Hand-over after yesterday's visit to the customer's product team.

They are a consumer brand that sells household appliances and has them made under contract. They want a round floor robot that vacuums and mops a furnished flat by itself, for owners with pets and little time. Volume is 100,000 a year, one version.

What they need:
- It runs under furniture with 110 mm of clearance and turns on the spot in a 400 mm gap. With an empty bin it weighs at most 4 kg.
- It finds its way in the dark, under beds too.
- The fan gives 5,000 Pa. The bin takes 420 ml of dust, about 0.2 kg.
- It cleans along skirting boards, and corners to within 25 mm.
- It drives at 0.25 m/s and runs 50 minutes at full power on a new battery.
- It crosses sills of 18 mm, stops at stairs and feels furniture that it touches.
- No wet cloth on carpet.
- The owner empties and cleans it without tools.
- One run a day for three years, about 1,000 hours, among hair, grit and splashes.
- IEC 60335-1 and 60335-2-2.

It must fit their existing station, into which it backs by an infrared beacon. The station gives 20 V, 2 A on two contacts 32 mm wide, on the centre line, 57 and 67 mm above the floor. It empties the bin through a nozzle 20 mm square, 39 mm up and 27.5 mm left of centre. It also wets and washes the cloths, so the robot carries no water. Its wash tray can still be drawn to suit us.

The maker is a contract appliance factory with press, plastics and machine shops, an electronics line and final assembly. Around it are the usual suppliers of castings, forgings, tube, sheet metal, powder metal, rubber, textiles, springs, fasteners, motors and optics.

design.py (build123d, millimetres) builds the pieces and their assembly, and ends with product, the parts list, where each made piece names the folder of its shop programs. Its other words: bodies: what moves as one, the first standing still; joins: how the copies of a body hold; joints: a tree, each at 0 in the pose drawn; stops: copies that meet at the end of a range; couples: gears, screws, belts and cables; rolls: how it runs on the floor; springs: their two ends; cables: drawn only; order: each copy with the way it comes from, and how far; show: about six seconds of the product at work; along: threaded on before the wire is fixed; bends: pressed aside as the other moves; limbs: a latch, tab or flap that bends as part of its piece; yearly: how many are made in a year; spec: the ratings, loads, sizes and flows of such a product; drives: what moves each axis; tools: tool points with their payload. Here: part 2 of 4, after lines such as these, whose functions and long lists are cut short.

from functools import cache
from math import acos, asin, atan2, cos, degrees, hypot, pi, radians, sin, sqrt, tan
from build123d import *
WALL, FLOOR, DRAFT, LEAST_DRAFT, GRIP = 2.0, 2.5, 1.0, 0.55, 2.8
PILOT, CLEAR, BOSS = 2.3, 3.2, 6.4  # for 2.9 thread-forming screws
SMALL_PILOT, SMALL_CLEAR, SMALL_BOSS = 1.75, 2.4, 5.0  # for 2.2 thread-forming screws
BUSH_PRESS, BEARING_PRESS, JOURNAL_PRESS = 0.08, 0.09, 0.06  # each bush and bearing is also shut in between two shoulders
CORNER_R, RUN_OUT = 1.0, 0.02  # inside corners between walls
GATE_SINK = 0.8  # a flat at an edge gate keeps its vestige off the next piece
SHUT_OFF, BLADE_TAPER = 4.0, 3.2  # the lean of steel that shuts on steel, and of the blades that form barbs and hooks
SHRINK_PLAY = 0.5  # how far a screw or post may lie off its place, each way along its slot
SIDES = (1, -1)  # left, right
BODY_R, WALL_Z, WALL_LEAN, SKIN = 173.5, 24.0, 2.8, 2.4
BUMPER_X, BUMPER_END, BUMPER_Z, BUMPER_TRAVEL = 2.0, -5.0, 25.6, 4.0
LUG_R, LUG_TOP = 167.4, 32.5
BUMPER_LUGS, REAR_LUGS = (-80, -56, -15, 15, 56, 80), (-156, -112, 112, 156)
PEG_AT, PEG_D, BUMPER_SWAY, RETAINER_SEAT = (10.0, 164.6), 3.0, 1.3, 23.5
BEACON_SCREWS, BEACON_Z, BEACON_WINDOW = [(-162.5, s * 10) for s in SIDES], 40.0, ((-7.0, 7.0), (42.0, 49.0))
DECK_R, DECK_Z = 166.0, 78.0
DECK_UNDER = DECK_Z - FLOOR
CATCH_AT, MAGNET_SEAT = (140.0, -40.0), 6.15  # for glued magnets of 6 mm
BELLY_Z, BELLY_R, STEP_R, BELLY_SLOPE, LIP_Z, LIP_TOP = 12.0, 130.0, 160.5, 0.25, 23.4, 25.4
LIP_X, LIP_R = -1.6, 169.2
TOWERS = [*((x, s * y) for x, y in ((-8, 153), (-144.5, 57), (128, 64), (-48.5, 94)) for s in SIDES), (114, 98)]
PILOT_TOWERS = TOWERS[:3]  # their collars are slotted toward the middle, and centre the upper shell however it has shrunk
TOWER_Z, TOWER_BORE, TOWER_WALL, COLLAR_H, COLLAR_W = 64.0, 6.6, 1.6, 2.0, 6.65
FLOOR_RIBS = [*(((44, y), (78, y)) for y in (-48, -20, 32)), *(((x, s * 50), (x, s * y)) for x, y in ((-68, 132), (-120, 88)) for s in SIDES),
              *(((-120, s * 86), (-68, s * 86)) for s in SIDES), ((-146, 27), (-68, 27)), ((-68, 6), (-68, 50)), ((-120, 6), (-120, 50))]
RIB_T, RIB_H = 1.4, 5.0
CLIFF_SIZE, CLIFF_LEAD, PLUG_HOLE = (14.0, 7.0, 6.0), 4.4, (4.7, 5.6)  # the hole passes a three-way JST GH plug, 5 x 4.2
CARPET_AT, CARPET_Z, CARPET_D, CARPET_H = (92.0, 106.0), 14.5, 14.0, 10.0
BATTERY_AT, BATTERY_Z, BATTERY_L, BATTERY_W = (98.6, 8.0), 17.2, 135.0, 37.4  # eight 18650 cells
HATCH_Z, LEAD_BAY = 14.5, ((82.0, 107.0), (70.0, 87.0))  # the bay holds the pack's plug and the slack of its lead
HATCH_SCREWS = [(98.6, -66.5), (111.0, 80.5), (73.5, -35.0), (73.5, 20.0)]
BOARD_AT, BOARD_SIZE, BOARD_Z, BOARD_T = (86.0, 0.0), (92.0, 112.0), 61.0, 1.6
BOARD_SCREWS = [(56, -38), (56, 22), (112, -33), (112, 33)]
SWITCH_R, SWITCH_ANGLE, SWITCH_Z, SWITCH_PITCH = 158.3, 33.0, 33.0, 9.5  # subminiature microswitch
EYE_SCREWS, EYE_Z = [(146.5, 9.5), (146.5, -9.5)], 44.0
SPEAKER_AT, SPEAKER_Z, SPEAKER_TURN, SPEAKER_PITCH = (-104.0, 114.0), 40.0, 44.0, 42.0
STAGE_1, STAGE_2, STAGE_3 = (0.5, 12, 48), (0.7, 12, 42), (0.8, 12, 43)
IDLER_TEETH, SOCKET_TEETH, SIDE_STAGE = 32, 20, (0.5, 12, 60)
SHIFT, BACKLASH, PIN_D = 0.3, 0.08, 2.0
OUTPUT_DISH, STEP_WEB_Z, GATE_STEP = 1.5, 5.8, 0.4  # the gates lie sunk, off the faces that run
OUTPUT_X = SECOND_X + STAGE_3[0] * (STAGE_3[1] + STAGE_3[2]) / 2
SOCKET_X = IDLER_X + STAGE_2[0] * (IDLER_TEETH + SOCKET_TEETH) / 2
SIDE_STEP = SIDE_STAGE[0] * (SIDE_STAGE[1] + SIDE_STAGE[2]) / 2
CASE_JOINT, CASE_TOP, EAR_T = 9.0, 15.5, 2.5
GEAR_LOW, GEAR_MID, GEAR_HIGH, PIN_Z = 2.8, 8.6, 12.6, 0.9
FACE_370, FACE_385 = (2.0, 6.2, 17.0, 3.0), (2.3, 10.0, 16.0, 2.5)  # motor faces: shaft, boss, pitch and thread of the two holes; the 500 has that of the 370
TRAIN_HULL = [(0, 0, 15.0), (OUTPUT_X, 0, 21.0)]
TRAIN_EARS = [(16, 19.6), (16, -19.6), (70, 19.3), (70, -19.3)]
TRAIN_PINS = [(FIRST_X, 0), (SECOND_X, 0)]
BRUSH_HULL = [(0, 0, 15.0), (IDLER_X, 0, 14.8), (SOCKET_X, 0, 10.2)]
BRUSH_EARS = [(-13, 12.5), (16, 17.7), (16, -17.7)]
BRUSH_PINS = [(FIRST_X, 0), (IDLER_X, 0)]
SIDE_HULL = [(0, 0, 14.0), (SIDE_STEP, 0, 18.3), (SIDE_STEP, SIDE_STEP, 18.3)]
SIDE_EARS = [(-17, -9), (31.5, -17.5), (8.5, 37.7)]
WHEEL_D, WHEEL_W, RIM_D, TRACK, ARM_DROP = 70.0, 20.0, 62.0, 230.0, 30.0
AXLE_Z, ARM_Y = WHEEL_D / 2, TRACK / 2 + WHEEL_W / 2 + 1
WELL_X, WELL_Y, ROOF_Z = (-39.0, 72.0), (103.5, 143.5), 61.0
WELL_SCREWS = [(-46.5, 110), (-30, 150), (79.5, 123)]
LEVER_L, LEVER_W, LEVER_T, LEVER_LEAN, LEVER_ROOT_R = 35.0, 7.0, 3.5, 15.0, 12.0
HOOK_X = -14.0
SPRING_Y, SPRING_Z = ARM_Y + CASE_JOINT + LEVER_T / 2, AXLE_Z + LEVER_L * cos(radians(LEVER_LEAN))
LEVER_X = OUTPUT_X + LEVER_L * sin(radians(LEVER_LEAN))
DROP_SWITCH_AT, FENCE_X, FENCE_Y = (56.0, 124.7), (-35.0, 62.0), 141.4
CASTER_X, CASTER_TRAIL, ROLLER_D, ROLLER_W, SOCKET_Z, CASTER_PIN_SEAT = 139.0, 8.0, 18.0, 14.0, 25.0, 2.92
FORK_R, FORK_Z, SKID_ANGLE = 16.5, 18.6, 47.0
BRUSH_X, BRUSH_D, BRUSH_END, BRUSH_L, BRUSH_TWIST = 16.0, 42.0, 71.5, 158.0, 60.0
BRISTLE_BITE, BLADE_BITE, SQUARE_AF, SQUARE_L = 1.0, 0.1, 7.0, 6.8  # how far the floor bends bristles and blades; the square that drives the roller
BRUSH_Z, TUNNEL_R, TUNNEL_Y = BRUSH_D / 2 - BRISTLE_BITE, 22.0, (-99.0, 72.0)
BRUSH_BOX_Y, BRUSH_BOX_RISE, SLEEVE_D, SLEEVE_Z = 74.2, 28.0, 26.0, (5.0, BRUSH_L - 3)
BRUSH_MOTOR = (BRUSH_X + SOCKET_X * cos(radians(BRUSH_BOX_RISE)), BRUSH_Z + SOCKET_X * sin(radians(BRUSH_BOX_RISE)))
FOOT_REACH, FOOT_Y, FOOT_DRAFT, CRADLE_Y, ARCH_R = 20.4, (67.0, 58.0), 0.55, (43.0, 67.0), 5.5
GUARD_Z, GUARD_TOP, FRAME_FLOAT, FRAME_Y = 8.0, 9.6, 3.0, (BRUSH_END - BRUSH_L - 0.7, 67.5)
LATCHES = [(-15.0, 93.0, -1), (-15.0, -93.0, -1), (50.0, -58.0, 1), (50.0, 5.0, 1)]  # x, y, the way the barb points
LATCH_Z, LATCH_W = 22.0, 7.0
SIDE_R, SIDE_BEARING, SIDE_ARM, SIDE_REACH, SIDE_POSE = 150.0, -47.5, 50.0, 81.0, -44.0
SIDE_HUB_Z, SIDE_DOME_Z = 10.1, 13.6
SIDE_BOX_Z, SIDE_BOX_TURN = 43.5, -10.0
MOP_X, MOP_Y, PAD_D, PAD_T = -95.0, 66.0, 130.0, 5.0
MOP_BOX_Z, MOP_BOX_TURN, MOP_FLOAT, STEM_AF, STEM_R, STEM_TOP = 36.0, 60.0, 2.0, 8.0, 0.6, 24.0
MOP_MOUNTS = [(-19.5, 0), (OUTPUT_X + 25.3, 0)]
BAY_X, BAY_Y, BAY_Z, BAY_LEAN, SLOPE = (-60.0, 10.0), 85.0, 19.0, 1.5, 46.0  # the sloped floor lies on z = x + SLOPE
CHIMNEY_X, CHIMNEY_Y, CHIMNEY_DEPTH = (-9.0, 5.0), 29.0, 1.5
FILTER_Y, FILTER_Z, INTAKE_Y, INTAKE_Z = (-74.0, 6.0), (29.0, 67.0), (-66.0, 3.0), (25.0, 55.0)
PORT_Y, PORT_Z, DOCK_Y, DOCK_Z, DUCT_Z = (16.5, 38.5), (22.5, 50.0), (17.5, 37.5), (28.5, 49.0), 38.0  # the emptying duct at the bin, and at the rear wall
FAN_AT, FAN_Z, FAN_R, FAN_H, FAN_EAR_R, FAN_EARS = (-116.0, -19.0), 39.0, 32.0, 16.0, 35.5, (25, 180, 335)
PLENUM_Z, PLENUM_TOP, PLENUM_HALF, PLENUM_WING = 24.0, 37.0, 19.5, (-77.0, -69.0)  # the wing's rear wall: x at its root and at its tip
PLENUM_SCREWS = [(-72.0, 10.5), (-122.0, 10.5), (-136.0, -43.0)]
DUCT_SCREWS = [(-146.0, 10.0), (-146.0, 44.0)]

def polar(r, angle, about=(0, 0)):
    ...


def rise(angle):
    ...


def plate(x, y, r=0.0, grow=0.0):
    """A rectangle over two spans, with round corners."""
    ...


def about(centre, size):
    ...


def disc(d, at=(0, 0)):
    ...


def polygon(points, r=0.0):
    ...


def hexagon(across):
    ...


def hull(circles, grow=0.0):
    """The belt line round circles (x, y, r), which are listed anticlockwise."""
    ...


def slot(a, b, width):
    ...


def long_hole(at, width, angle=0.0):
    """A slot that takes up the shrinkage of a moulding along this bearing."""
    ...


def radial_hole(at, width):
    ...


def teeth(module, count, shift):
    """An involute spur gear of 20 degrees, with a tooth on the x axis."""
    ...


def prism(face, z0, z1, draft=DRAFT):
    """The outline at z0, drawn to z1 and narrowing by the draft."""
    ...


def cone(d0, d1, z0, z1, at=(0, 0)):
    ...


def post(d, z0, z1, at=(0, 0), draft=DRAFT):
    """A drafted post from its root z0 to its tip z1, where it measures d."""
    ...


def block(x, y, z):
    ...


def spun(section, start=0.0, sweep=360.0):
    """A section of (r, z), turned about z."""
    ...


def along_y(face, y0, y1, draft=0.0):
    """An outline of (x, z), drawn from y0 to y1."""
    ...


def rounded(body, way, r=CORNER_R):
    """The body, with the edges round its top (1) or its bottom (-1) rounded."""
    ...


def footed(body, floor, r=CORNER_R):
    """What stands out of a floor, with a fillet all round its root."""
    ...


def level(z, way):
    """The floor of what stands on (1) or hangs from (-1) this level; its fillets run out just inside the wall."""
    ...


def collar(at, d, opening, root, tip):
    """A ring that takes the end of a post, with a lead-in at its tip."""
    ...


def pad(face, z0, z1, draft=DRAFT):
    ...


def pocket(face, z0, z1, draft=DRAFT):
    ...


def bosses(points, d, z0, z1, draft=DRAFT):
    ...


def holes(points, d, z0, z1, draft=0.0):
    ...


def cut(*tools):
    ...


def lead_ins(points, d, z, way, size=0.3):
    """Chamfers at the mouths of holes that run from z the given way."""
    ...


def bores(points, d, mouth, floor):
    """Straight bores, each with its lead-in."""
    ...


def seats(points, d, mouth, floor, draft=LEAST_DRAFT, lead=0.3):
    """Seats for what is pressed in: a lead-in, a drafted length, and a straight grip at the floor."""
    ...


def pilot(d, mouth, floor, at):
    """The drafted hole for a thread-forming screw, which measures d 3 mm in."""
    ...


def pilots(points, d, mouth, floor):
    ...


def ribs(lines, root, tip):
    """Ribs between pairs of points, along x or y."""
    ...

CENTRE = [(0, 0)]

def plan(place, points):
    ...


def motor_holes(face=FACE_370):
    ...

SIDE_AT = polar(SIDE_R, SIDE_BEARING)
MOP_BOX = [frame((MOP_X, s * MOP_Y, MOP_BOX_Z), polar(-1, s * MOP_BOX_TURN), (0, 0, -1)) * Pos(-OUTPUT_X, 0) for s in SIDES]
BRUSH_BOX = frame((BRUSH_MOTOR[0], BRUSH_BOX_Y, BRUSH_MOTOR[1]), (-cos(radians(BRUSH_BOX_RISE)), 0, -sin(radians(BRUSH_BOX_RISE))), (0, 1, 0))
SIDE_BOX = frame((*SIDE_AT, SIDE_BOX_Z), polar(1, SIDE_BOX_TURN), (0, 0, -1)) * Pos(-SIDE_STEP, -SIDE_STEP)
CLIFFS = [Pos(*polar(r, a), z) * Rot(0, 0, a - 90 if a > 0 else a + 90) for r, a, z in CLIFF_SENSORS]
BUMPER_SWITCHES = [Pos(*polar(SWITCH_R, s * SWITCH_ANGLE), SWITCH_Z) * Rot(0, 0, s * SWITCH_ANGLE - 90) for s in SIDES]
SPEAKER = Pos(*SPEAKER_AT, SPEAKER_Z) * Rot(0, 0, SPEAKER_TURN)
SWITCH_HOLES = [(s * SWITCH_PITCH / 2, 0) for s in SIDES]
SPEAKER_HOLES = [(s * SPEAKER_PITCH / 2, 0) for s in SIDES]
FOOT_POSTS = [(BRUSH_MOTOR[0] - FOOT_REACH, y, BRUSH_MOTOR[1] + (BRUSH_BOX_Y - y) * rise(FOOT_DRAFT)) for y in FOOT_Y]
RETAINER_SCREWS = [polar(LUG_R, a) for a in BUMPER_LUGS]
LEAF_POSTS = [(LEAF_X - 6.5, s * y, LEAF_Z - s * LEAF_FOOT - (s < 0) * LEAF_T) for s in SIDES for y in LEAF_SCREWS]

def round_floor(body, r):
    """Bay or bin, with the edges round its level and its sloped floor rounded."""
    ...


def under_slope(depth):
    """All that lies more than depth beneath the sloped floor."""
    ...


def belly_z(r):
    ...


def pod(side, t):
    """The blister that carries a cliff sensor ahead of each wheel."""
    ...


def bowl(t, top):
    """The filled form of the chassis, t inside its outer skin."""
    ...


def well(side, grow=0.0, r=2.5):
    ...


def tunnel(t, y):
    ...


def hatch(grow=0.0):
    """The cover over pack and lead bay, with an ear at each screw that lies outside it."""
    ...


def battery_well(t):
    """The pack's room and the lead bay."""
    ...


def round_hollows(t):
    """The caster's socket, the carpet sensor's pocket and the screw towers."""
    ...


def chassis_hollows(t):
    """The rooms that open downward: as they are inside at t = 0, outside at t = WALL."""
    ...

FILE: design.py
def low_hollows(t):
    """Tunnel and chimney, the recesses for brush frame and hatch, and the pockets for cliff sensors and latches."""
    frame_top = GUARD_TOP + 1.2 + FRAME_FLOAT
    chimney = prism(plate(CHIMNEY_X, (-CHIMNEY_Y, CHIMNEY_Y), 2, 1.5 * t), BELLY_Z, 52, 0.6)
    return [tunnel(t, (TUNNEL_Y[0] - 1.2 * t, TUNNEL_Y[1] + 0.9 * t)),
            chimney & under_slope(CHIMNEY_DEPTH + 0.4 * (WALL - t) if t else 0),
            prism(plate(about(BRUSH_X, 54), (FRAME_Y[0] - 1.5, FRAME_Y[1] + 2.9), 1, 0.9 * t), BELLY_Z, frame_top + 1.2 * t, 0),
            prism(hatch(0.2 + t), BELLY_Z, HATCH_Z + WALL + t, 0.6),
            *(place * prism(plate(about(0, CLIFF_SIZE[0] + 0.2), about(0, CLIFF_SIZE[1] + 0.2), 1, 0.75 * t), -3, CLIFF_SIZE[2] + 0.7 * t, 0.6) for place in CLIFFS),
            *(prism(plate(about(x, 2.6), about(y, LATCH_W + 1), 0, 0.75 * t), BELLY_Z, LATCH_Z + (0 if t == WALL else -0.5 if t else 1), 0.6) for x, y, _ in LATCHES)]


def plenum(grow=0.0):
    """The outline of the intake duct, with a wing that gathers the air from the whole width of the filter."""
    front, rear = BAY_X[0] - WALL - 1 + (DECK_Z - PLENUM_Z) * rise(BAY_LEAN), FAN_AT[0] - FAN_EAR_R - 4
    tip, low, high = INTAKE_Y[0] - 3.5, FAN_AT[1] - PLENUM_HALF, INTAKE_Y[1] + 3.5
    points = [(front, tip), (front, high), (rear + 18, high), (rear, FAN_AT[1] + 6), (rear, FAN_AT[1] - 6), (rear + 16, low), (PLENUM_WING[0], low), (PLENUM_WING[1], tip)]
    with BuildSketch() as sketch:
        add(polygon(points))
        fillet(sketch.vertices().sort_by_distance((PLENUM_WING[0], low, 0))[0], 3)
        if grow:
            offset(amount=grow, kind=Kind.INTERSECTION)
    return sketch.face()


def plenum_wall():
    """The duct's lower half on the chassis floor; a tongue inside the seam locates the upper half and shuts the gap."""
    behind = block((-200, PLENUM_WING[1] - 3), (-100, 50), (0, 40))
    tongue = prism(plenum(-WALL - 0.15), PLENUM_Z - 1, PLENUM_Z + 2, BAY_LEAN) & behind
    room = prism(plenum(-WALL - 1.25), PLENUM_Z + 2, BELLY_Z, LEAST_DRAFT).fuse(prism(plenum(-1.8), PLENUM_Z + 2, BELLY_Z, LEAST_DRAFT).cut(behind))
    return prism(plenum(0.3), BELLY_Z, PLENUM_Z, BAY_LEAN).fuse(tongue).cut(room)


def chassis_posts():
    """Every screw post of the chassis: x, y, height, outside, pilot."""
    large = [*((x, s * y, AXLE_Z) for x, y in WELL_SCREWS for s in SIDES),
             *((*at, MOP_BOX_Z - EAR_T) for box in MOP_BOX for at in plan(box, MOP_MOUNTS)),
             *((*at, SIDE_BOX_Z - CASE_JOINT - EAR_T) for at in plan(SIDE_BOX, SIDE_EARS)),
             *((*at, PLENUM_Z) for at in PLENUM_SCREWS), *((*at, DUCT_Z - WALL) for at in DUCT_SCREWS),
             *FOOT_POSTS]
    small = [*LEAF_POSTS, *((*at, EYE_Z) for at in EYE_SCREWS), *((*at, BEACON_Z) for at in BEACON_SCREWS), *((*at, SPEAKER_Z) for at in plan(SPEAKER, SPEAKER_HOLES)),
             *((*at, SWITCH_Z) for place in BUMPER_SWITCHES for at in plan(place, SWITCH_HOLES))]
    return [*((*p, BOSS - 0.6, PILOT) for p in large), *((*p, SMALL_BOSS - 0.4, SMALL_PILOT) for p in small), *((*at, BOARD_Z, BOSS - 0.6, SMALL_PILOT) for at in BOARD_SCREWS)]


GEARBOX_GAP = plate((BRUSH_X - 11, BRUSH_X + 42), (BRUSH_BOX_Y - 0.3, BRUSH_BOX_Y + CASE_TOP + 0.4), 1)
PACK_SOCKET = (-7, BATTERY_L / 2 + 4.5, 16)  # its mouth, which faces the hatch
LEAD_HOLE = (LEAD_BAY[0][1] - 10, LEAD_BAY[1][1] - 5.5)


def peg_window(side):
    """Its V centres the bumper, and turns a knock on a flank into a stroke backward and across, which trips the switch on that side."""
    x, y, r = PEG_AT[0] + BUMPER_X, side * PEG_AT[1], PEG_D / 2 + 0.05
    return hull([(x, y, r), (x - BUMPER_SWAY, y + BUMPER_SWAY, r), (x - BUMPER_TRAVEL, y + BUMPER_SWAY, r), (x - BUMPER_TRAVEL, y - BUMPER_SWAY, r), (x - BUMPER_SWAY, y - BUMPER_SWAY, r)])


def on_belly(body):
    """A wall or tower with a fillet round its root on the chassis floor."""
    lift = FLOOR - RUN_OUT
    return footed(body, spun([(0, 0), (200, 0), (200, belly_z(200) + lift), (BELLY_R, BELLY_Z + lift), (0, BELLY_Z + lift)], 30))


@cache
def make_chassis():
    with BuildPart() as fittings:  # all that stands on the floor
        wall = prism(well(-1, WALL + 0.3, 2), BELLY_Z, AXLE_Z, 0.7)
        wall = wall.fuse(on_belly(wall).cut(Pos(0, 0, 1.5) * pod(-1, FLOOR)))
        add([wall, wall.mirror(Plane.XZ)])
        add(on_belly(plenum_wall()))
        add([on_belly(wall) for wall in round_hollows(WALL)])
        add([footed(wall, level(HATCH_Z + 2 * WALL, 1)) for wall in battery_well(WALL)])
        add([collar(at, TOWER_BORE + 2 * TOWER_WALL - 0.1, radial_hole(at, COLLAR_W), TOWER_Z, TOWER_Z + COLLAR_H) for at in PILOT_TOWERS])
        arch, chimney, recess, *pockets = low_hollows(WALL)
        roof = recess.faces().sort_by(Axis.Z)[-1]
        add([arch, footed(chimney.cut(level(BRUSH_Z, 1)), tunnel(WALL - RUN_OUT, TUNNEL_Y)), chimney, recess, *pockets])
        add(footed(recess, level(BELLY_Z + FLOOR, 1)))
        add(footed(arch, level(roof.center().Z, 1)) & Solid.extrude(roof, (0, 0, 2 * CORNER_R)))
        add(tunnel(WALL - 0.1, (-WELL_Y[0], TUNNEL_Y[0])) & block((-30, 60), (-110, 0), (0, AXLE_Z)))
        add([post(d, BELLY_Z, z, (x, y), 0.6) for x, y, z, d, _ in chassis_posts()])
        bosses([(CASTER_X, 0)], 9, SOCKET_Z, SOCKET_Z + 14)
        bosses(HATCH_SCREWS, SMALL_BOSS, HATCH_Z, HATCH_Z + 9)
        add([footed(prism(plate(about(BRUSH_MOTOR[0], 22), about(y, WALL)), BELLY_Z, BRUSH_MOTOR[1] - 7, 0.6), level(BELLY_Z + FLOOR, 1)) for y in CRADLE_Y])
        ribs(FLOOR_RIBS, BELLY_Z, BELLY_Z + FLOOR + RIB_H)
        add(bowl(FLOOR / 2, LIP_TOP - 1).fuse(cone(2 * LIP_R - 6, 2 * LIP_R - 6, LIP_TOP - 1, 80)), mode=Mode.INTERSECT)
    with BuildPart() as part:
        add(bowl(0, LIP_TOP))
        pad(disc(2 * LIP_R, (LIP_X, 0)), LIP_Z, LIP_TOP, 0)
        cut(bowl(FLOOR, 30), block(about(LIP_X - LIP_R, 2 * GATE_SINK), about(0, 40), (LIP_Z, LIP_TOP)))  # a flat on the lip sinks the gate
        add(fittings.part)
        cut(*chassis_hollows(0))
        cut(*(prism(well(s), AXLE_Z, 5, 0.7).cut(wheel_sill(s)) for s in SIDES), *(seat for s in SIDES for seat in pivot_seats(s)))
        cut(along_y(disc(27.8, BRUSH_MOTOR), CRADLE_Y[0] - 3, CRADLE_Y[1] + 3), socket_arch(), prism(GEARBOX_GAP, 20, 5, 0))
        cut(*post_cores())
        cut(*(prism(radial_hole(at, CLEAR), TOWER_Z - 3, TOWER_Z, 0) for at in TOWERS))
        pilots(HATCH_SCREWS, SMALL_PILOT, HATCH_Z + WALL, HATCH_Z + 7.5)
        bores([(CASTER_X, 0)], 5.15, SOCKET_Z, SOCKET_Z + 14)
        holes([SIDE_AT], 14.6, 5, LIP_TOP, -LEAST_DRAFT)
        holes([(MOP_X, s * MOP_Y) for s in SIDES], 26.5, 5, 16)
        pocket(plate(about(LEAD_HOLE[0], 18), about(LEAD_HOLE[1], 9.5), 1), 50, 60, 0)  # passes the pack's plug
        cut(*(place * prism(plate(about(0, PLUG_HOLE[0]), about(0, PLUG_HOLE[1]), 0.5), 1, CARPET_H + 3, 0) for place in (*(cliff * Pos(CLIFF_LEAD, 0) for cliff in CLIFFS), Pos(*CARPET_AT, CARPET_Z))))
        cut(*(prism(slot(polar(LUG_R - SHRINK_PLAY, a), polar(BODY_R, a), SMALL_CLEAR), LIP_Z, LIP_TOP, 0) for a in REAR_LUGS))  # open slots, which take up the rear wall's shrinkage
        cut(*(prism(slot((x + BUMPER_X - BUMPER_TRAVEL, y), (x + BUMPER_X + 2, y), 7.8 + 2 * BUMPER_SWAY), LIP_Z, LIP_TOP, 0) for x, y in RETAINER_SCREWS))
        cut(*(prism(peg_window(s), LIP_Z, LIP_TOP, 0) for s in SIDES))
    return part.part


def pilot_floor(x, y):
    """How far down a post is cored: to the floor, or to the roof that it stands on."""
    if abs(x - BATTERY_AT[0]) < BATTERY_W / 2 + 2 and abs(y - BATTERY_AT[1]) < BATTERY_L / 2:
        return BATTERY_Z + BATTERY_W + 1
    if abs(x - BRUSH_X) < TUNNEL_R + 3 and TUNNEL_Y[0] < y < TUNNEL_Y[1]:
        return BRUSH_Z + 12
    if hypot(x, y) > STEP_R - FLOOR - 2:
        return LIP_TOP + 0.2
    return SOCKET_Z + FLOOR if hypot(x - CASTER_X, y) < 19 else belly_z(hypot(x, y)) + FLOOR


def post_cores():
    """Each post is cored from its tip; one that is too tall for a single pin, from below as well."""
    cores = []
    for x, y, z, outside, d in chassis_posts():
        tall = z - pilot_floor(x, y) > 9.5 * d
        cores.append(pilot(d, z, z - 12 if tall else pilot_floor(x, y), (x, y)))
        cores += [post(outside / 2, 5, z - 14, (x, y), LEAST_DRAFT)] if tall else []
    return cores


def wheel_sill(side):
    """The floor that stays under the nose of a wheel arm."""
    keep = block((OUTPUT_X + 4, 90), (side * 95, side * 150), (0, 24))
    return keep.cut(bowl(FLOOR, 30)).fuse(CLIFFS[SIDES.index(side)] * prism(plate(about(0, CLIFF_SIZE[0] + 0.2), about(0, CLIFF_SIZE[1] + 0.2), 1, 1.5), -3, CLIFF_SIZE[2] + 1.4, 0.6))


def pivot_seats(side):
    """The bearings of a wheel arm: motor tube inboard, trunnion outboard."""
    return [along_y(disc(d, (OUTPUT_X, AXLE_Z)), side * (y - 3.5), side * (y + 3.5)) for d, y in ((27.9, WELL_Y[0]), (10.3, WELL_Y[1]))]


def socket_arch():
    """The window for the roller's driven end. Its flanks lean, and so does its back, which lies outside the tunnel's end wall."""
    arch = along_y(hull([(BRUSH_X, BRUSH_Z, ARCH_R), (BRUSH_X, 5, ARCH_R + (BRUSH_Z - 5) * rise(SHUT_OFF))]), TUNNEL_Y[1] - 2, BRUSH_BOX_Y + 3)
    return arch & Pos(BRUSH_X, BRUSH_BOX_Y, BRUSH_Z + ARCH_R) * Rot(SHUT_OFF, 0, 0) * block((-10, 10), (-10, 0), (-30, 5))


@cache
def make_battery_cover():
    with BuildPart() as part:
        pad(hatch(), HATCH_Z, HATCH_Z + WALL, 0)
        holes(HATCH_SCREWS, SMALL_CLEAR, HATCH_Z, HATCH_Z + WALL)
    return part.part


@cache
def make_battery_pad():
    with BuildPart() as part:
        pad(plate(about(0, 20), about(0, 120), 3), 0, 1, 0)
    return part.part


def wheel_teeth(stage):
    return teeth(stage[0], stage[2], -SHIFT)


def pinion_teeth(stage):
    return teeth(stage[0], stage[1], SHIFT)


def dish(stage, hub, z0, z1, r=0.0):
    """Cores a wheel out between its hub and its rim; r rounds its floor, at z1."""
    rim = stage[0] * (stage[2] - 3.1) - 3
    room = cone(rim, rim, z0, z1).cut(cone(hub, hub, z0, z1))
    cut(rounded(room, z1 - z0, r) if r else room)


PINION_Z, PINION_L, KNURL_RISE = 3.4, 4.5, 0.03  # the knurl's crests stand over the motor's shaft


def pinion(face, stock=0.0):
    """Steel, against the acetal gear; reamed to the motor's shaft, and pressed on its knurl."""
    with BuildPart() as part:
        pad(pinion_teeth(STAGE_1), 0, PINION_L, 0)
        holes(CENTRE, face[0] - stock, 0, PINION_L)
        lead_ins(CENTRE, face[0], 0, 1)
    return part.part


@cache
def make_motor_pinion():
    return pinion(FACE_370)


@cache
def make_brush_pinion():
    return pinion(FACE_385)


def step_gear(wheel, pinion):
    """The compound gear next to a motor."""
    with BuildPart() as part:
        pad(wheel_teeth(wheel), 4.6, 7.6, 0)
        dish(wheel, 5, 4.6, STEP_WEB_Z)
        pad(pinion_teeth(pinion), 7.6, GEAR_HIGH + 0.3, 0)
        bosses(CENTRE, 4.4, 4.6, GEAR_LOW, 0)
        bores(CENTRE, PIN_D + 0.15, GEAR_LOW, GEAR_HIGH + 0.3)
    return part.part


@cache
def make_first_gear():
    return step_gear(STAGE_1, STAGE_2)


@cache
def make_side_gear():
    return step_gear(SIDE_STAGE, SIDE_STAGE)


@cache
def make_second_gear():
    with BuildPart() as part:
        pad(wheel_teeth(STAGE_2), GEAR_MID, GEAR_HIGH, 0)
        dish(STAGE_2, 5, GEAR_HIGH - 2, GEAR_HIGH)
        pad(pinion_teeth(STAGE_3), GEAR_LOW, GEAR_MID, 0)
        bosses(CENTRE, 4.4, GEAR_HIGH, GEAR_HIGH + 0.3, 0)
        bores(CENTRE, PIN_D + 0.15, GEAR_LOW, GEAR_HIGH + 0.3)
    return part.part


def output_wheel(hub):
    pad(wheel_teeth(STAGE_3), GEAR_LOW, GEAR_MID - 0.5, 0)
    dish(STAGE_3, hub, GEAR_LOW, GEAR_LOW + OUTPUT_DISH, CORNER_R)
    dish(STAGE_3, hub, GEAR_MID, GEAR_MID - 2, CORNER_R)


@cache
def make_wheel_gear():
    with BuildPart() as part:
        output_wheel(10)
        bosses(CENTRE, 9, GEAR_MID - 0.5, 9.3, 0)
        seats(CENTRE, 4.92, GEAR_LOW, 9.3)
    return part.part


SPINDLE_Z, SPINDLE_R = (-4.5, 22.5), (12 + JOURNAL_PRESS) / 2


def stem(across, r, z0, z1):
    """The drafted hexagon that drives a mop, with rounded corners."""
    body = prism(hexagon(across), z0, z1, 0.55)
    return body.fillet(r, body.edges().filter_by(lambda edge: edge.bounding_box().size.Z > 1))


@cache
def make_mop_spindle():
    """Gear and hollow spindle in one, for two 6801 bearings; the socket takes the holder's hexagon."""
    with BuildPart() as part:
        output_wheel(14.4)
        add(spun([(0, SPINDLE_Z[0]), (5.7, SPINDLE_Z[0]), (5.92, SPINDLE_Z[0] + 1), (SPINDLE_R, 2 - GRIP), (SPINDLE_R, 2), (7.2, 2), (7.2, 5), (6.75, 5), (6.48, 13.5),
                  (SPINDLE_R, 13.5), (SPINDLE_R, 13.5 + GRIP), (5.86, SPINDLE_Z[1] - 0.6), (5.6, SPINDLE_Z[1]), (0, SPINDLE_Z[1])]))
        cut(stem(STEM_AF + 0.35, STEM_R, SPINDLE_Z[1], SPINDLE_Z[0] + 2))
        cut(cone(10, 7, SPINDLE_Z[1], SPINDLE_Z[1] - 1.5))
        holes(CENTRE, 4.8, SPINDLE_Z[0], 0)
    return part.part


@cache
def make_idler_gear():
    with BuildPart() as part:
        pad(teeth(STAGE_2[0], IDLER_TEETH, -SHIFT), GEAR_MID, GEAR_HIGH, 0)
        dish((STAGE_2[0], 0, IDLER_TEETH), 5, GEAR_HIGH - 2, GEAR_HIGH)
        bosses(CENTRE, 4.4, GEAR_MID, GEAR_LOW)
        bosses(CENTRE, 4.4, GEAR_HIGH, GEAR_HIGH + 0.3, 0)
        bores(CENTRE, PIN_D + 0.15, GEAR_LOW, GEAR_HIGH + 0.3)
    return part.part


@cache
def make_socket_gear():
    """Its square socket drives the roller."""
    with BuildPart() as part:
        pad(teeth(STAGE_2[0], SOCKET_TEETH, SHIFT), GEAR_MID, GEAR_HIGH, 0)
        add(spun([(0, 0.2), (5.6, 0.2), (5.92, 0.5), (5.92, 5.2), (6.5, 5.2), (6.5, GEAR_MID), (1.92, GEAR_MID), (1.92, 15.9), (1.6, 16.2), (0, 16.2)]))
        socket = plate(about(0, SQUARE_AF + 0.2), about(0, SQUARE_AF + 0.2), 0.6)
        pocket(socket, 0.2, 10.4, LEAST_DRAFT)
        pocket(plate(about(0, SQUARE_AF + 0.2), about(0, SQUARE_AF + 0.2), 0.6, 0.4), 0.2, 0.7, 45)
    return part.part


SIDE_SHAFT_TOP, SIDE_SHAFT_END = 1.5, SIDE_BOX_Z - SIDE_HUB_Z - 2.9
SIDE_SNAP = SIDE_SHAFT_END - 2.4


def snap_ring(z):
    """The bead in the side brush's hub, which fills the groove round its shaft."""
    return prism(hexagon(7), z - 0.5, z + 0.5, 0).cut(*(prism(hexagon(4.9), z - s * 0.5, z, 25) for s in SIDES))


@cache
def make_side_shaft():
    """The output gear of the side brush, with its shaft and hexagon."""
    with BuildPart() as part:
        pad(wheel_teeth(SIDE_STAGE), GEAR_MID, GEAR_HIGH - 0.5, 0)
        dish(SIDE_STAGE, 6, GEAR_MID, GEAR_MID + 1.7)
        add(spun([(0, SIDE_SHAFT_TOP), (2.35, SIDE_SHAFT_TOP), (2.45, GEAR_MID), (4, GEAR_MID + 2), (4, GEAR_HIGH + 0.2), (2.97, GEAR_HIGH + 0.2), (2.84, SIDE_SHAFT_END - 4.8), (0, SIDE_SHAFT_END - 4.8)]))
        pad(hexagon(4.9), SIDE_SHAFT_END - 4.8, SIDE_SHAFT_END, 0.6)
        cut(snap_ring(SIDE_SNAP))
        pilots(CENTRE, SMALL_PILOT, SIDE_SHAFT_END, 17.5)
        pilots(CENTRE, 2, SIDE_SHAFT_TOP, 16)
        pocket(plate((0.3, 4), (-4, 4)), SIDE_SHAFT_TOP, SIDE_SHAFT_TOP + GATE_STEP, 10)  # keeps the gate's scar off the thrust face
    return part.part


def ear(at, circles, width):
    """A lug from a screw to the nearest wall."""
    middle = min(((a[0] + (b[0] - a[0]) * k / 8, a[1] + (b[1] - a[1]) * k / 8) for a, b in zip(circles, circles[1:]) for k in range(9)), key=lambda p: hypot(p[0] - at[0], p[1] - at[1]))
    return slot(at, middle, width)


def outline(circles, grow=0.0):
    """The belt line round a case; a middle circle of a straight train counts on both flanks."""
    straight = len(circles) == 3 and not any(y for _, y, _ in circles)
    return hull([*circles, circles[1]] if straight else circles, grow)


def gear_case(circles, ears, pins, through=False, face=FACE_370):
    """The half that carries the motor. Its ears are screw bosses, or plain lugs where the screws go through."""
    pad(outline(circles), CASE_JOINT, 0)
    add([prism(ear(at, circles, 6.4 if through else 5.4), CASE_JOINT, CASE_JOINT - EAR_T if through else 1) for at in ears])
    cut(rounded(prism(outline(circles, -WALL), CASE_JOINT, WALL), -1))
    pocket(outline(circles, -1), CASE_JOINT, CASE_JOINT - 1.2, 0)
    if through:
        holes(ears, CLEAR, CASE_JOINT, 0)
    else:
        pilots(ears, SMALL_PILOT, CASE_JOINT, 1)
    bosses(pins, 4.6, WALL, GEAR_LOW - 0.2, 0)
    bores(pins, PIN_D - 0.03, GEAR_LOW - 0.2, PIN_Z)
    bores(CENTRE, face[1] + 0.1, 0, WALL)
    holes(motor_holes(face), face[3] + 0.2, 0, WALL)

def gear_cover(circles, ears, pins, through=False):
    """The other half, with the lip that keeps the dust out."""
    with BuildPart() as cup:
        pad(outline(circles), CASE_JOINT, CASE_TOP)
        fillet(cup.faces().sort_by(Axis.Z)[-1].edges(), 2.5)
    add(cup.part)
    add([prism(ear(at, circles, 6.4 if through else 5.4), CASE_JOINT, CASE_JOINT + EAR_T) for at in ears])
    pad(outline(circles, -1.1), CASE_JOINT, CASE_JOINT - 1, 0)
    cut(rounded(prism(outline(circles, -WALL - 0.05), CASE_JOINT - 1, CASE_TOP - WALL), 1))
    holes(ears, CLEAR if through else SMALL_CLEAR, CASE_JOINT, CASE_JOINT + EAR_T)
    bosses(pins, 4.6, CASE_TOP - WALL, GEAR_HIGH + 0.5, 0)
    bosses(pins, 4.6, CASE_TOP, CASE_TOP + 0.5, 0)
    bores(pins, PIN_D + 0.05, GEAR_HIGH + 0.5, PIN_Z + 14.1)


OUTPUT = [(OUTPUT_X, 0)]
TUBE_STEP = WELL_Y[0] + 0.3 - ARM_Y


@cache
def make_arm_case():
    """The inboard half of a wheel arm; the tube round the motor is its pivot."""
    with BuildPart() as part:
        gear_case(TRAIN_HULL, TRAIN_EARS, TRAIN_PINS)
        tube = spun([(12.39, 1), (14.76, 1), (14.5, TUBE_STEP), (13.8, TUBE_STEP), (13.8, TUBE_STEP - 3), (12.65, TUBE_STEP - 3)])
        add(footed(tube, level(0, -1)) & prism(outline(TRAIN_HULL, -0.15), 1, -2))
        add(tube)
        add(footed(post(13, 1, -5.5, OUTPUT[0]), level(0, -1)))
        seats(OUTPUT, 9 - BUSH_PRESS, WALL, -4.4, 1.3)  # bush 6 x 9 x 7
        holes(OUTPUT, 6.8, -4, -5.5)
    return part.part


@cache
def make_left_arm_cover():
    with BuildPart() as part:
        tip = polar(LEVER_L, 90 + LEVER_LEAN)
        gear_cover(TRAIN_HULL, TRAIN_EARS, TRAIN_PINS)
        with BuildSketch(mode=Mode.PRIVATE) as lever:  # its root flares into the wall, against creep under the spring
            add([slot(CENTRE[0], tip, LEVER_W), outline(TRAIN_HULL, -0.1)])
            fillet(lever.vertices().sort_by_distance((*polar(TRAIN_HULL[0][2], 90 + LEVER_LEAN), 0))[:2], LEVER_ROOT_R)
        add(prism(lever.face(), CASE_JOINT, CASE_JOINT + LEVER_T).cut(prism(outline(TRAIN_HULL, -1), 0, 20, 0)))
        holes([tip], 2.4, CASE_JOINT, CASE_JOINT + LEVER_T, -1)
        step = WELL_Y[1] - 0.3 - ARM_Y
        add(spun([(0, CASE_TOP - 1), (6.6, CASE_TOP - 1), (6.5, step), (5, step), (5, step + 2.8), (0, step + 2.8)]))
        holes(CENTRE, 6, CASE_TOP - WALL, step + 1, 1)
        bosses(OUTPUT, 10, CASE_TOP - WALL, 9.5)
        seats(OUTPUT, 7 - BUSH_PRESS, 9.5, 13.5)  # bush 4 x 7 x 4
        holes(OUTPUT, 4.8, 13, 14.4)
    return part.part


@cache
def make_right_arm_cover():
    with BuildPart() as part:
        add(make_left_arm_cover().mirror(Plane.XZ))
    return part.part


@cache
def make_mop_case():
    with BuildPart() as part:
        gear_case(TRAIN_HULL, TRAIN_EARS, TRAIN_PINS)
        add([prism(ear(at, TRAIN_HULL, 6.4), EAR_T, 0).cut(prism(outline(TRAIN_HULL, -1), -1, 5, 0)) for at in MOP_MOUNTS])
        holes(MOP_MOUNTS, CLEAR, 0, EAR_T)
        add(footed(post(24.6, 1, -4.5, OUTPUT[0]), level(0, -1)))
        seats(OUTPUT, 21 - BEARING_PRESS, WALL, -3, 2)  # bearing 6801
        holes(OUTPUT, 18.6, -2, -4.5)
    return part.part


@cache
def make_mop_cover():
    with BuildPart() as part:
        gear_cover(TRAIN_HULL, TRAIN_EARS, TRAIN_PINS)
        add(footed(post(24.4, CASE_TOP - 1, SPINDLE_Z[1], OUTPUT[0]), level(CASE_TOP, 1)))
        seats(OUTPUT, 21 - BEARING_PRESS, CASE_TOP - WALL, 18.5, 2)  # bearing 6801
        seats(OUTPUT, 18, SPINDLE_Z[1], 18.5, 2)  # lip seal 12 x 18 x 3
    return part.part


SOCKET = [(SOCKET_X, 0)]


@cache
def make_brush_case():
    with BuildPart() as part:
        gear_case(BRUSH_HULL, BRUSH_EARS, BRUSH_PINS, face=FACE_385)
        bosses(SOCKET, 18.4, WALL, 5)
        seats(SOCKET, 15 - BUSH_PRESS, 5, 1)  # bush 12 x 15 x 4
        holes(SOCKET, 12.6, 0, 1)
        x, _, z = FOOT_POSTS[0]
        foot = along_y(plate(about(x, 9.6), (BRUSH_MOTOR[1], BRUSH_MOTOR[1] + EAR_T + 0.2)), BRUSH_BOX_Y, FOOT_Y[1] - 4, FOOT_DRAFT)
        fork = prism(hull([(x, FOOT_Y[0], CLEAR / 2 - 0.1), (x, FOOT_Y[1] - 8, CLEAR / 2 + 0.15)]), z - 1, z + 4, 0)  # takes both screws
        add(BRUSH_BOX.inverse() * foot.cut(fork))
    return part.part


@cache
def make_brush_cover():
    with BuildPart() as part:
        gear_cover(BRUSH_HULL, BRUSH_EARS, BRUSH_PINS)
        bosses(SOCKET, 10, CASE_TOP - WALL, GEAR_HIGH + 0.2, 0)
        bosses(SOCKET, 10, CASE_TOP, 18)
        seats(SOCKET, 7 - BUSH_PRESS, GEAR_HIGH + 0.2, 16.8)  # bush 4 x 7 x 4
    return part.part


SIDE_PINS, SIDE_OUTPUT = [(SIDE_STEP, 0)], [(SIDE_STEP, SIDE_STEP)]


@cache
def make_side_case():
    with BuildPart() as part:
        gear_case(SIDE_HULL, SIDE_EARS, SIDE_PINS, True)
        bosses(SIDE_OUTPUT, 8, WALL, 4, 0)
        bores(SIDE_OUTPUT, 4.9, 4, 1)
    return part.part


@cache
def make_side_cover():
    with BuildPart() as part:
        gear_cover(SIDE_HULL, SIDE_EARS, SIDE_PINS, True)
        add(footed(post(12.6, CASE_TOP - 1, 21, SIDE_OUTPUT[0]), level(CASE_TOP, 1)))
        seats(SIDE_OUTPUT, 9 - BUSH_PRESS, CASE_TOP - WALL, 20)  # bush 6 x 9 x 7
        holes(SIDE_OUTPUT, 6.8, 19, 21)
    return part.part


# Wheel modules and caster
@cache
def make_wheel():
    half = WHEEL_W / 2
    with BuildPart() as part:
        with BuildSketch(Plane.XZ):
            add(polygon([(3.46, -GRIP / 2), (3.5, -4.7), (3.8, -5), (6.2, -5), (6.3, -1.25), (RIM_D / 2 - 2.4, -1.25), (RIM_D / 2 - 2.2, -half), (RIM_D / 2 - 0.15, -half), (RIM_D / 2, 0), (RIM_D / 2 - 0.15, half),
                         (RIM_D / 2 - 2.2, half), (RIM_D / 2 - 2.4, 1.25), (6.3, 1.25), (6.2, 5.2), (3.5, 5.2), (3.46, GRIP / 2)]))
            fillet(vertices().filter_by(lambda v: abs(abs(v.Y) - 1.25) < 0.01), 1.2)  # where the web meets hub and rim
        revolve(axis=Axis.Z)
        add([Rot(0, 0, 60 * k) * prism(plate((5.5, RIM_D / 2 - 1.5), about(0, 1.6)), -1, -4.5) for k in range(6)])
    return part.part


@cache
def make_tyre():
    """Moulded onto the wheel's crowned rim."""
    half, r = WHEEL_W / 2, WHEEL_D / 2
    with BuildPart() as part:
        with BuildSketch(Plane.XZ):
            add(polygon([(RIM_D / 2, 0), (RIM_D / 2 - 0.15, -half), (r - 1.1, -half), (r - 0.1, 1 - half), (r, 0), (r - 0.1, half - 1), (r - 1.1, half), (RIM_D / 2 - 0.15, half)]))
        revolve(axis=Axis.Z)
        cut(*(Rot(0, 0, 20 * k + 5 * way + 5) * prism(plate((r - 1.9, r + 3), about(0, 4.2)), way * half, way * 0.8, 0.6) for k in range(18) for way in SIDES))
    return part.part


AXLE_SECTION = [(0, -18), (4.6, -18), (5, -17.6), (5, -16), (3.5, -16), (3.5, -5.8), (2.97, -5.2), (2.97, 2.4), (2.5, 2.9), (2.5, 8.9), (1.97, 9.4), (1.97, 13.5), (1.6, 14), (0, 14)]
STEM_SECTION = [(0, 18.6), (4, 18.6), (4, 19.6), (2.5, 19.6), (2.5, SOCKET_Z + 14.2), (2, SOCKET_Z + 14.2), (2, SOCKET_Z + 14.95), (2.5, SOCKET_Z + 14.95),
                (2.5, SOCKET_Z + 16.2), (2.1, SOCKET_Z + 16.6), (0, SOCKET_Z + 16.6)]


def turned(section):
    with BuildPart() as part:
        with BuildSketch(Plane.XZ):
            add(polygon(section))
        revolve(axis=Axis.Z)
    return part.part


@cache
def make_wheel_axle():
    """Knurled where the wheel and the gear are pressed on."""
    return turned(AXLE_SECTION)


@cache
def make_caster_stem():
    """Knurled in the fork and greased in the chassis; the groove takes an E-clip DIN 6799 4."""
    return turned(STEM_SECTION)


def housing_body(t):
    """The wheel housing, t inside its outer skin: a low roof, and an arch over the tyre."""
    box = rounded(prism(well(1, WALL - t), AXLE_Z, ROOF_Z - t), 1, CORNER_R + (WALL - t) / 2)
    cheeks = prism(plate((-60, 60), (WELL_Y[0] - WALL + t, ARM_Y + 3 - t)), AXLE_Z, 80)
    if not t:
        cheeks = cheeks.fuse(footed(cheeks, level(ROOF_Z, 1)) & block((-60, 60), (ARM_Y, 140), (AXLE_Z, 80)))
    arch = along_y(disc(WHEEL_D + 8 - 2 * t, (0, AXLE_Z)), 90, 140) & cheeks & block((-60, 60), (90, 140), (ROOF_Z - 4, 80))
    return box.fuse(arch.fillet(CORNER_R, arch.edges().filter_by(GeomType.ELLIPSE)) if t == WALL else arch)


HOUSING_EAR_W, POST_SEAT, HOOK_Z = 8.4, 5.96, SPRING_Z + 2


def on_hook(section):
    """A section through the spring's hook, between flanks that close in upward."""
    return along_y(polygon([(HOOK_X + u, z) for u, z in section]), *about(SPRING_Y, 8)) & prism(plate(about(HOOK_X, 20), about(SPRING_Y, 4.7)), ROOF_Z - WALL, HOOK_Z + 3, BLADE_TAPER)


def hook_window():
    """The way through the roof to the underside of the hook."""
    return on_hook([(-5.35 - (HOOK_Z - ROOF_Z + WALL) * rise(BLADE_TAPER), ROOF_Z - WALL), (-3.0, ROOF_Z - WALL), (-3.12, HOOK_Z), (-5.35, HOOK_Z)])


@cache
def make_left_wheel_housing():
    swung = radians(ARM_DROP - LEVER_LEAN)
    slot_end = OUTPUT_X - (ROOF_Z - AXLE_Z) * tan(swung) - LEVER_W / 2 / cos(swung)
    switch = [(DROP_SWITCH_AT[0] + x, DROP_SWITCH_AT[1]) for x, _ in SWITCH_HOLES]
    (rear, outer, front), long_ear = WELL_SCREWS, HOUSING_EAR_W + 2 * SHRINK_PLAY
    with BuildPart() as part:
        add(housing_body(0))
        add([prism(slot(at, (min(max(at[0], -25), 60), min(at[1], 130)), width), AXLE_Z, AXLE_Z + EAR_T) for at, width in zip(WELL_SCREWS, (long_ear, HOUSING_EAR_W, HOUSING_EAR_W))])
        add([collar(front, HOUSING_EAR_W - 0.3, disc(POST_SEAT, front), AXLE_Z, AXLE_Z - 1.8),  # the round collar locates it next to the arm's pivot, the slotted one lines it up
             collar(rear, long_ear - 0.3, long_hole(rear, POST_SEAT), AXLE_Z, AXLE_Z - 1.8)])
        cut(housing_body(WALL), *pivot_seats(1))
        holes([front], CLEAR, AXLE_Z, AXLE_Z + EAR_T)
        cut(*(prism(long_hole(at, CLEAR), AXLE_Z, AXLE_Z + EAR_T, 0) for at in (rear, outer)))
        pad(plate(about(0, 2.4), (ARM_Y + 2, WELL_Y[1] + 0.5)), ROOF_Z - 1, AXLE_Z + TRAIN_HULL[1][2] + 0.15, 0)  # upper stop
        pocket(plate((slot_end, LEVER_X + LEVER_W / 2 + 0.5), about(SPRING_Y, LEVER_T + 1)), ROOF_Z - WALL, ROOF_Z, 0)  # its rear end is the lower stop
        add(on_hook([(-4, ROOF_Z), (0.1, ROOF_Z), (-0.1, HOOK_Z + 2), (-5.15, HOOK_Z + 2), (-5.2, HOOK_Z), (-4, HOOK_Z)]))
        cut(hook_window())
        gusset = along_y(polygon([(HOOK_X - 1, ROOF_Z), (HOOK_X + 9, ROOF_Z), (HOOK_X - 1, ROOF_Z + 4.4)]), *about(SPRING_Y, 4))
        add(gusset & prism(plate((HOOK_X - 2, HOOK_X + 10), about(SPRING_Y, WALL)), ROOF_Z, SPRING_Z))
        add(footed(prism(plate(FENCE_X, about(FENCE_Y, 1.5)), ROOF_Z - 1, DECK_UNDER - 2.5, 0.6), level(ROOF_Z, 1), 0.75))  # keeps the leads out of the spring
        bosses(switch, SMALL_BOSS - 0.4, ROOF_Z - WALL, ROOF_Z - 7.5)
        pilots(switch, SMALL_PILOT, ROOF_Z, ROOF_Z - 7.5)
    return part.part


@cache
def make_right_wheel_housing():
    with BuildPart() as part:
        add(make_left_wheel_housing().mirror(Plane.XZ))
    return part.part


def axle_keyhole():
    """The roller's pin snaps in from below and is prised out for cleaning; the slit over it lets the cheek spring."""
    x, z = -CASTER_TRAIL, ROLLER_D / 2
    with BuildSketch() as sketch:
        add([disc(CASTER_PIN_SEAT, (x, z)), plate(about(x, 1.2), (z, z + 7), 0.5), polygon([(x - 1.2, z), (x - 1.2, z - 1.3), (x - 2, z - 6.5), (x + 2, z - 6.5), (x + 1.2, z - 1.3), (x + 1.2, z)])])
    return sketch.face()


@cache
def make_caster_fork():
    """Its cheeks and its keel end in one ramp, which leads a threshold under the roller."""
    top, sole = SOCKET_Z - 0.1, 3.5
    ramp = lambda z: FORK_R - 0.5 - (FORK_Z - z) / rise(SKID_ANGLE)
    runner = along_y(polygon([(-CASTER_TRAIL - 5, top), (-CASTER_TRAIL - 4, sole + 3), (-CASTER_TRAIL - 2.6, sole + 2), (2 - CASTER_TRAIL, sole), (ramp(sole), sole), (ramp(top), top)]), -12, 12)
    with BuildPart() as part:
        add(spun([(2.46, 19.6), (5, 19.6), (5.1, top - 2.6), (14.3, top - 2.6), (14.6, FORK_Z), (FORK_R, FORK_Z), (16.2, top - 1.6), (15, top - 0.6), (3.6, top - 0.6), (3.6, top), (2.46, top)]))
        webs = [plate((-15, 18), about(s * (ROLLER_W / 2 + 1.5), 2.6)) for s in SIDES] + [plate((5.6, 18), about(0, 2.4))]
        add([runner & prism(web, top - 2, 0, 0.6) & cone(31.2, 31.6, 0, top) for web in webs])
        cut(along_y(axle_keyhole(), -12, 12))
        lead_ins(CENTRE, 4.92, 19.6, 1)
    return part.part


@cache
def make_caster_roller():
    r, half = ROLLER_D / 2, ROLLER_W / 2
    with BuildPart() as part:
        with BuildSketch(Plane.XZ):
            with BuildLine():
                crown = ThreePointArc((r - 1.5, -half + 0.5), (r, 0), (r - 1.5, half - 0.5))
                Polyline(crown @ 1, (r - 3, half - 0.5), (r - 3.2, 1), (3.4, 1), (3.2, half), (1.6, half), (1.6, -half), (3.2, -half), (3.4, -1), (r - 3.2, -1), (r - 3, -half + 0.5), crown @ 0)
            make_face()
        revolve(axis=Axis.Z)
    return part.part


# Main brush, z from its driven end
CORE_D, NECK_END = (20.4, 23.2), BRUSH_END - BRUSH_BOX_Y + 0.2


@cache
def make_roller_core():
    start, end = SLEEVE_Z
    with BuildPart() as part:
        add(spun([(0, NECK_END), (4.9, NECK_END), (5, start), (CORE_D[0] / 2, start), (CORE_D[1] / 2, end), (14.5, end), (14.5, BRUSH_L - 1.2), (11.5, BRUSH_L - 1.2), (11.5, BRUSH_L), (0, BRUSH_L)]))
        pad(plate(about(0, SQUARE_AF), about(0, SQUARE_AF), 0.8), NECK_END, NECK_END - SQUARE_L - 0.4, LEAST_DRAFT)
        chamfer(part.faces().sort_by(Axis.Z)[0].edges(), 0.4)
        seats(CENTRE, 19 - BEARING_PRESS, BRUSH_L, BRUSH_L - 5)  # bearing 6800
        cut(spun([(0, -7.5), (1.4, -7.5), (1.5, 0), (2.4, 0), (2.5, start + 2.5), (7.5, start + 2.5), (8.9, BRUSH_L - 5), (0, BRUSH_L - 5)]))
    return part.part


def spiral(section, turn):
    return Solid.extrude_linear_with_rotation(Rot(0, 0, turn) * section, (0, 0, 0), (0, 0, SLEEVE_Z[1] - SLEEVE_Z[0] - 1), BRUSH_TWIST)


@cache
def make_roller_sleeve():
    blade = polygon([(SLEEVE_D / 2 - 0.7, -1), (BRUSH_Z + BLADE_BITE, -0.5), (BRUSH_Z + BLADE_BITE, 0.5), (SLEEVE_D / 2 - 0.7, 1)])
    with BuildPart() as part:
        add(cone(SLEEVE_D, SLEEVE_D, *SLEEVE_Z))
        add([Pos(0, 0, SLEEVE_Z[0] + 0.5) * spiral(blade, 120 * k - BRUSH_TWIST / 2) for k in range(3)])
        cut(cone(*CORE_D, *SLEEVE_Z))
    return part.part


@cache
def make_bristle_row():
    with BuildPart() as part:
        add(spiral(polygon([(SLEEVE_D / 2 - 0.08, -1.4), (BRUSH_D / 2 - 0.05, -2.2), (BRUSH_D / 2 - 0.05, 2.2), (SLEEVE_D / 2 - 0.08, 1.4)]), 0))
    return part.part


CAP_Z, CAP_FOOT = BRUSH_L + 0.5, 6.0


def cap_outline(grow=0.0):
    with BuildSketch() as sketch:
        Circle(TUNNEL_R - 0.25 + grow)
        add(plate((-30, 30), (-CAP_FOOT - grow, 30)), mode=Mode.INTERSECT)
        add(disc(2 * 9.5 + 2 * grow))
    return sketch.face()


@cache
def make_roller_cap():
    """It fills the tunnel's end, carries the bearing and laps the core as a labyrinth."""
    journal = (10 + JOURNAL_PRESS) / 2
    with BuildPart() as part:
        pad(cap_outline(), CAP_Z, CAP_Z + WALL, 0)
        add(prism(cap_outline(), CAP_Z + WALL, CAP_Z + 4.6, 0).cut(prism(cap_outline(-1.6), CAP_Z, CAP_Z + 5, 0)))
        add(spun([(0, BRUSH_L - 5.5), (4.6, BRUSH_L - 5.5), (journal, BRUSH_L - 5), (journal, BRUSH_L), (6, BRUSH_L), (6, CAP_Z), (0, CAP_Z)]))
        add(spun([(12.1, CAP_Z), (12.1, BRUSH_L - 0.7), (13.5, BRUSH_L - 0.7), (13.5, CAP_Z)], -24, 228))
        holes(CENTRE, 6, CAP_Z + WALL, BRUSH_L - 3.5, 1)
        cut(block(about(0, TUNNEL_R), about(TUNNEL_R, 2 * GATE_SINK), (CAP_Z, CAP_Z + 5)))  # sinks the gate
    return part.part


BARB_Z = LATCH_Z + 0.5


def latch(x, y, way):
    """A snap arm whose barb has a lead-in, and a ramp that lets go at a pull of 9 N."""
    section = [(-0.6, GUARD_TOP), (0.95, GUARD_TOP), (1.1, LATCH_Z - 0.05), (1.8, BARB_Z), (1.8, BARB_Z + 0.4), (0.6, LATCH_Z + 3.2), (0, LATCH_Z + 3.2)]
    return tapered(section, x, y, way)


def latch_window(x, y, way):
    """The way from below to the underside of the barb."""
    return tapered([(0.95, GUARD_Z), (2.2 + (BARB_Z - GUARD_Z) * rise(BLADE_TAPER), GUARD_Z), (2.2, BARB_Z), (0.95, BARB_Z)], x, y, way)


def tapered(section, x, y, way):
    """A section across a snap arm, between flanks that close in toward its tip."""
    return along_y(polygon([(x + way * u, z) for u, z in section]), *about(y, 10)) & prism(plate(about(x, 12), about(y, LATCH_W + 0.6)), GUARD_Z, 30, BLADE_TAPER)


GUARD_X, GUARD_Y, GUARD_NOSE, RAMP = (-21.0, 56.0), (-101.0, 100.0), 62.0, 30.0


def under_ramp(x, z):
    """What lies under a slope that rises forward from this point, so that a threshold slides by."""
    return along_y(polygon([polar(-3, RAMP, (x, z)), polar(20, RAMP, (x, z)), (x + 20, z - 3)]), -110, 110)


@cache
def make_brush_guard():
    """It latches under the tunnel and traps the floating frame and the roller's cap."""
    cap_end = BRUSH_END - CAP_Z - 4.6
    with BuildPart() as part:
        pad(plate((GUARD_X[0], GUARD_NOSE), GUARD_Y, 5), BELLY_Z, GUARD_Z, 20)
        cut(under_ramp(GUARD_X[1], GUARD_Z))
        pocket(plate(GUARD_X, GUARD_Y, 5, -1.8), BELLY_Z, GUARD_TOP, 20)
        pocket(plate(about(BRUSH_X, 46.4), FRAME_Y, 1, 1.4), GUARD_Z, GUARD_TOP, 0)
        add([prism(plate(about(BRUSH_X + s * 15, WALL), (cap_end - 2.5, cap_end + 2.6)), GUARD_TOP, BRUSH_Z - CAP_FOOT - 0.1) for s in SIDES])
        pad(plate(about(BRUSH_X, 36), (cap_end - 2.3, cap_end - 0.2)), GUARD_TOP, BRUSH_Z + 2, 0.6)
        cut(*(latch_window(*where) for where in LATCHES))
        add([latch(*where) for where in LATCHES])
    return part.part


@cache
def make_brush_frame():
    with BuildPart() as part:
        pad(plate(about(BRUSH_X, 53.4), (FRAME_Y[0] - 1.2, FRAME_Y[1] + 2.6), 1), GUARD_TOP, GUARD_TOP + 1.2, 0)
        pad(plate(about(BRUSH_X, 46.4), FRAME_Y, 1, 1.15), GUARD_TOP, 3.5)
        pocket(plate(about(BRUSH_X, 45.6), FRAME_Y, 1, -0.3), GUARD_TOP + 1.2, 3)
        cut(block((BRUSH_X, BRUSH_X + 30), (FRAME_Y[0] + 2, FRAME_Y[1] - 2), (0, GUARD_Z + 0.4)), under_ramp(BRUSH_X + 16, 3.5))  # the mouth
        cut(along_y(disc(20, (BRUSH_X, BRUSH_Z - FRAME_FLOAT)), FRAME_Y[0] - 3, FRAME_Y[0] + 2))  # clears the roller's cap
    return part.part


@cache
def make_frame_lip():
    with BuildPart() as part:
        pad(plate(about(0, FRAME_Y[1] - FRAME_Y[0] - 4), (0, 8)), 0, 1, 0)
    return part.part


# Side brush, at its height over the floor
SIDE_HUB_H = 7.7
ARM_LINE = [(6, 11.5), (15, 11.1), (26, 9.0), (38, 6.5), (SIDE_ARM, 3.8)]
TUFT_SECTIONS = [(SIDE_ARM - 5, 3.4, 1.2, 4.9), (SIDE_ARM + 2, 3.6, 1.2, 3.35), (SIDE_ARM + 12, 7.5, 1.6, 1.9), (SIDE_REACH, 15, 1.2, 0.7)]  # reach, width, thickness, height


@cache
def make_tuft():
    with BuildPart() as part:
        loft([Plane.YZ.offset(x) * plate(about(0, w), about(z, h)) for x, w, h, z in TUFT_SECTIONS], ruled=True)
    return part.part


@cache
def make_side_brush():
    with BuildSketch() as profile:
        with BuildLine():
            upper, lower = (Spline(*((r, z + t) for r, z in ARM_LINE)) for t in (1.3, -1.3))
            Line(upper @ 0, lower @ 0)
            Line(upper @ 1, lower @ 1)
        make_face()
    with BuildPart() as part:
        add(Pos(0, 0, SIDE_HUB_Z) * spun([(0, 0), (6, 0), (7, 0.8), (6.95, 3.1), (5, 3.1), (4.9, SIDE_HUB_H), (0, SIDE_HUB_H)]))
        add([Rot(0, 0, 120 * k) * along_y(profile.face(), -2.75, 2.75) for k in range(3)])
        pocket(hexagon(4.9), SIDE_HUB_Z + SIDE_HUB_H, SIDE_BOX_Z - SIDE_SHAFT_END, 0.6)
        add(snap_ring(SIDE_BOX_Z - SIDE_SNAP))
        holes(CENTRE, SMALL_CLEAR, SIDE_HUB_Z, SIDE_HUB_Z + 4)  # lets the air out
        cut(*(Rot(0, 0, 120 * k) * make_tuft() for k in range(3)))
    return part.part


@cache
def make_felt_washer():
    with BuildPart() as part:
        pad(disc(12.6), 0, 3, 0)
        holes(CENTRE, 6, 0, 3)
    return part.part


# Mops, at their height over the floor. The robot carries no water: it goes back to its station, which wets and washes the pads.
HOLDER_Z = PAD_T + 1
PLUNGER_TOP, PLUNGER_GATE_X = MOP_BOX_Z - SPINDLE_Z[0] + MOP_FLOAT, 3.9


@cache
def make_mop_pad():
    """Looped microfibre with a fringe."""
    lobes, r = 44, PAD_D / 2
    with BuildPart() as part:
        with BuildSketch():
            with BuildLine():
                for k in range(lobes):
                    ThreePointArc(polar(r - 2.2, 360 * k / lobes), polar(r, 360 * (k + 0.5) / lobes), polar(r - 2.2, 360 * (k + 1) / lobes))
            make_face()
            Circle(15.5, mode=Mode.SUBTRACT)
        extrude(amount=PAD_T)
    return part.part


@cache
def make_hook_tape():
    with BuildPart() as part:
        pad(disc(112), 0, 1, 0)
        holes(CENTRE, 60, 0, 1)
    return part.part


@cache
def make_pad_holder():
    shoulder = MOP_BOX_Z - SPINDLE_Z[1] - MOP_FLOAT
    with BuildPart() as part:
        add(spun([(0, 2.5), (14, 2.5), (15, 3.5), (15, HOLDER_Z), (59, HOLDER_Z), (59, HOLDER_Z + 1.4), (58, HOLDER_Z + 2.4), (12.8, HOLDER_Z + 2.4), (12.6, 4.7), (6.2, 4.7), (6.1, shoulder), (0, shoulder)]))
        add([Rot(0, 0, 60 * k) * prism(plate((5, 13.5), about(0, 1.4)), 4, HOLDER_Z + 2.4) for k in range(6)])
        add(stem(STEM_AF + 0.2, STEM_R / 2, shoulder, STEM_TOP - 0.2))
        seats(CENTRE, 5.1, STEM_TOP - 0.2, STEM_TOP - 8)  # for the glued steel keeper
        holes(CENTRE, 5, 2.5, STEM_TOP - 10, 1)
    return part.part


@cache
def make_mop_plunger():
    with BuildPart() as part:
        add(stem(STEM_AF - 0.05, STEM_R, STEM_TOP, STEM_TOP + 4.6))
        cut(block((PLUNGER_GATE_X, STEM_AF), about(0, STEM_AF), (STEM_TOP, STEM_TOP + 4.6)))  # one corner is flat, and sinks the gate
        bosses(CENTRE, 4.4, STEM_TOP + 4.6, PLUNGER_TOP, 0.55)
        bores(CENTRE, MAGNET_SEAT, STEM_TOP, STEM_TOP + 3)
        pilots(CENTRE, SMALL_PILOT - 0.1, PLUNGER_TOP, STEM_TOP + 4.6)
    return part.part


# Bin and air path
BIN_PLAY, SEAL_GAP, FLAP_TOP = 0.5, 2.0, PORT_Z[1] + 4.5


def bin_body(t):
    """The bin, t inside its outer skin."""
    body = prism(plate((BAY_X[0] + SEAL_GAP - BIN_PLAY, BAY_X[1]), (-BAY_Y, BAY_Y), 6, -BIN_PLAY - t), DECK_Z, BAY_Z + t, BAY_LEAN)
    return round_floor(body.cut(under_slope(-BIN_PLAY - t)), CORNER_R)


def bin_end(z):
    """How far the bin's end walls stand from its middle."""
    return BAY_Y - BIN_PLAY - (DECK_Z - z) * rise(BAY_LEAN)


def bin_outline(grow=0.0):
    return plate((BAY_X[0] + SEAL_GAP - BIN_PLAY, BAY_X[1]), (-BAY_Y, BAY_Y), 6, grow - BIN_PLAY - 0.08)
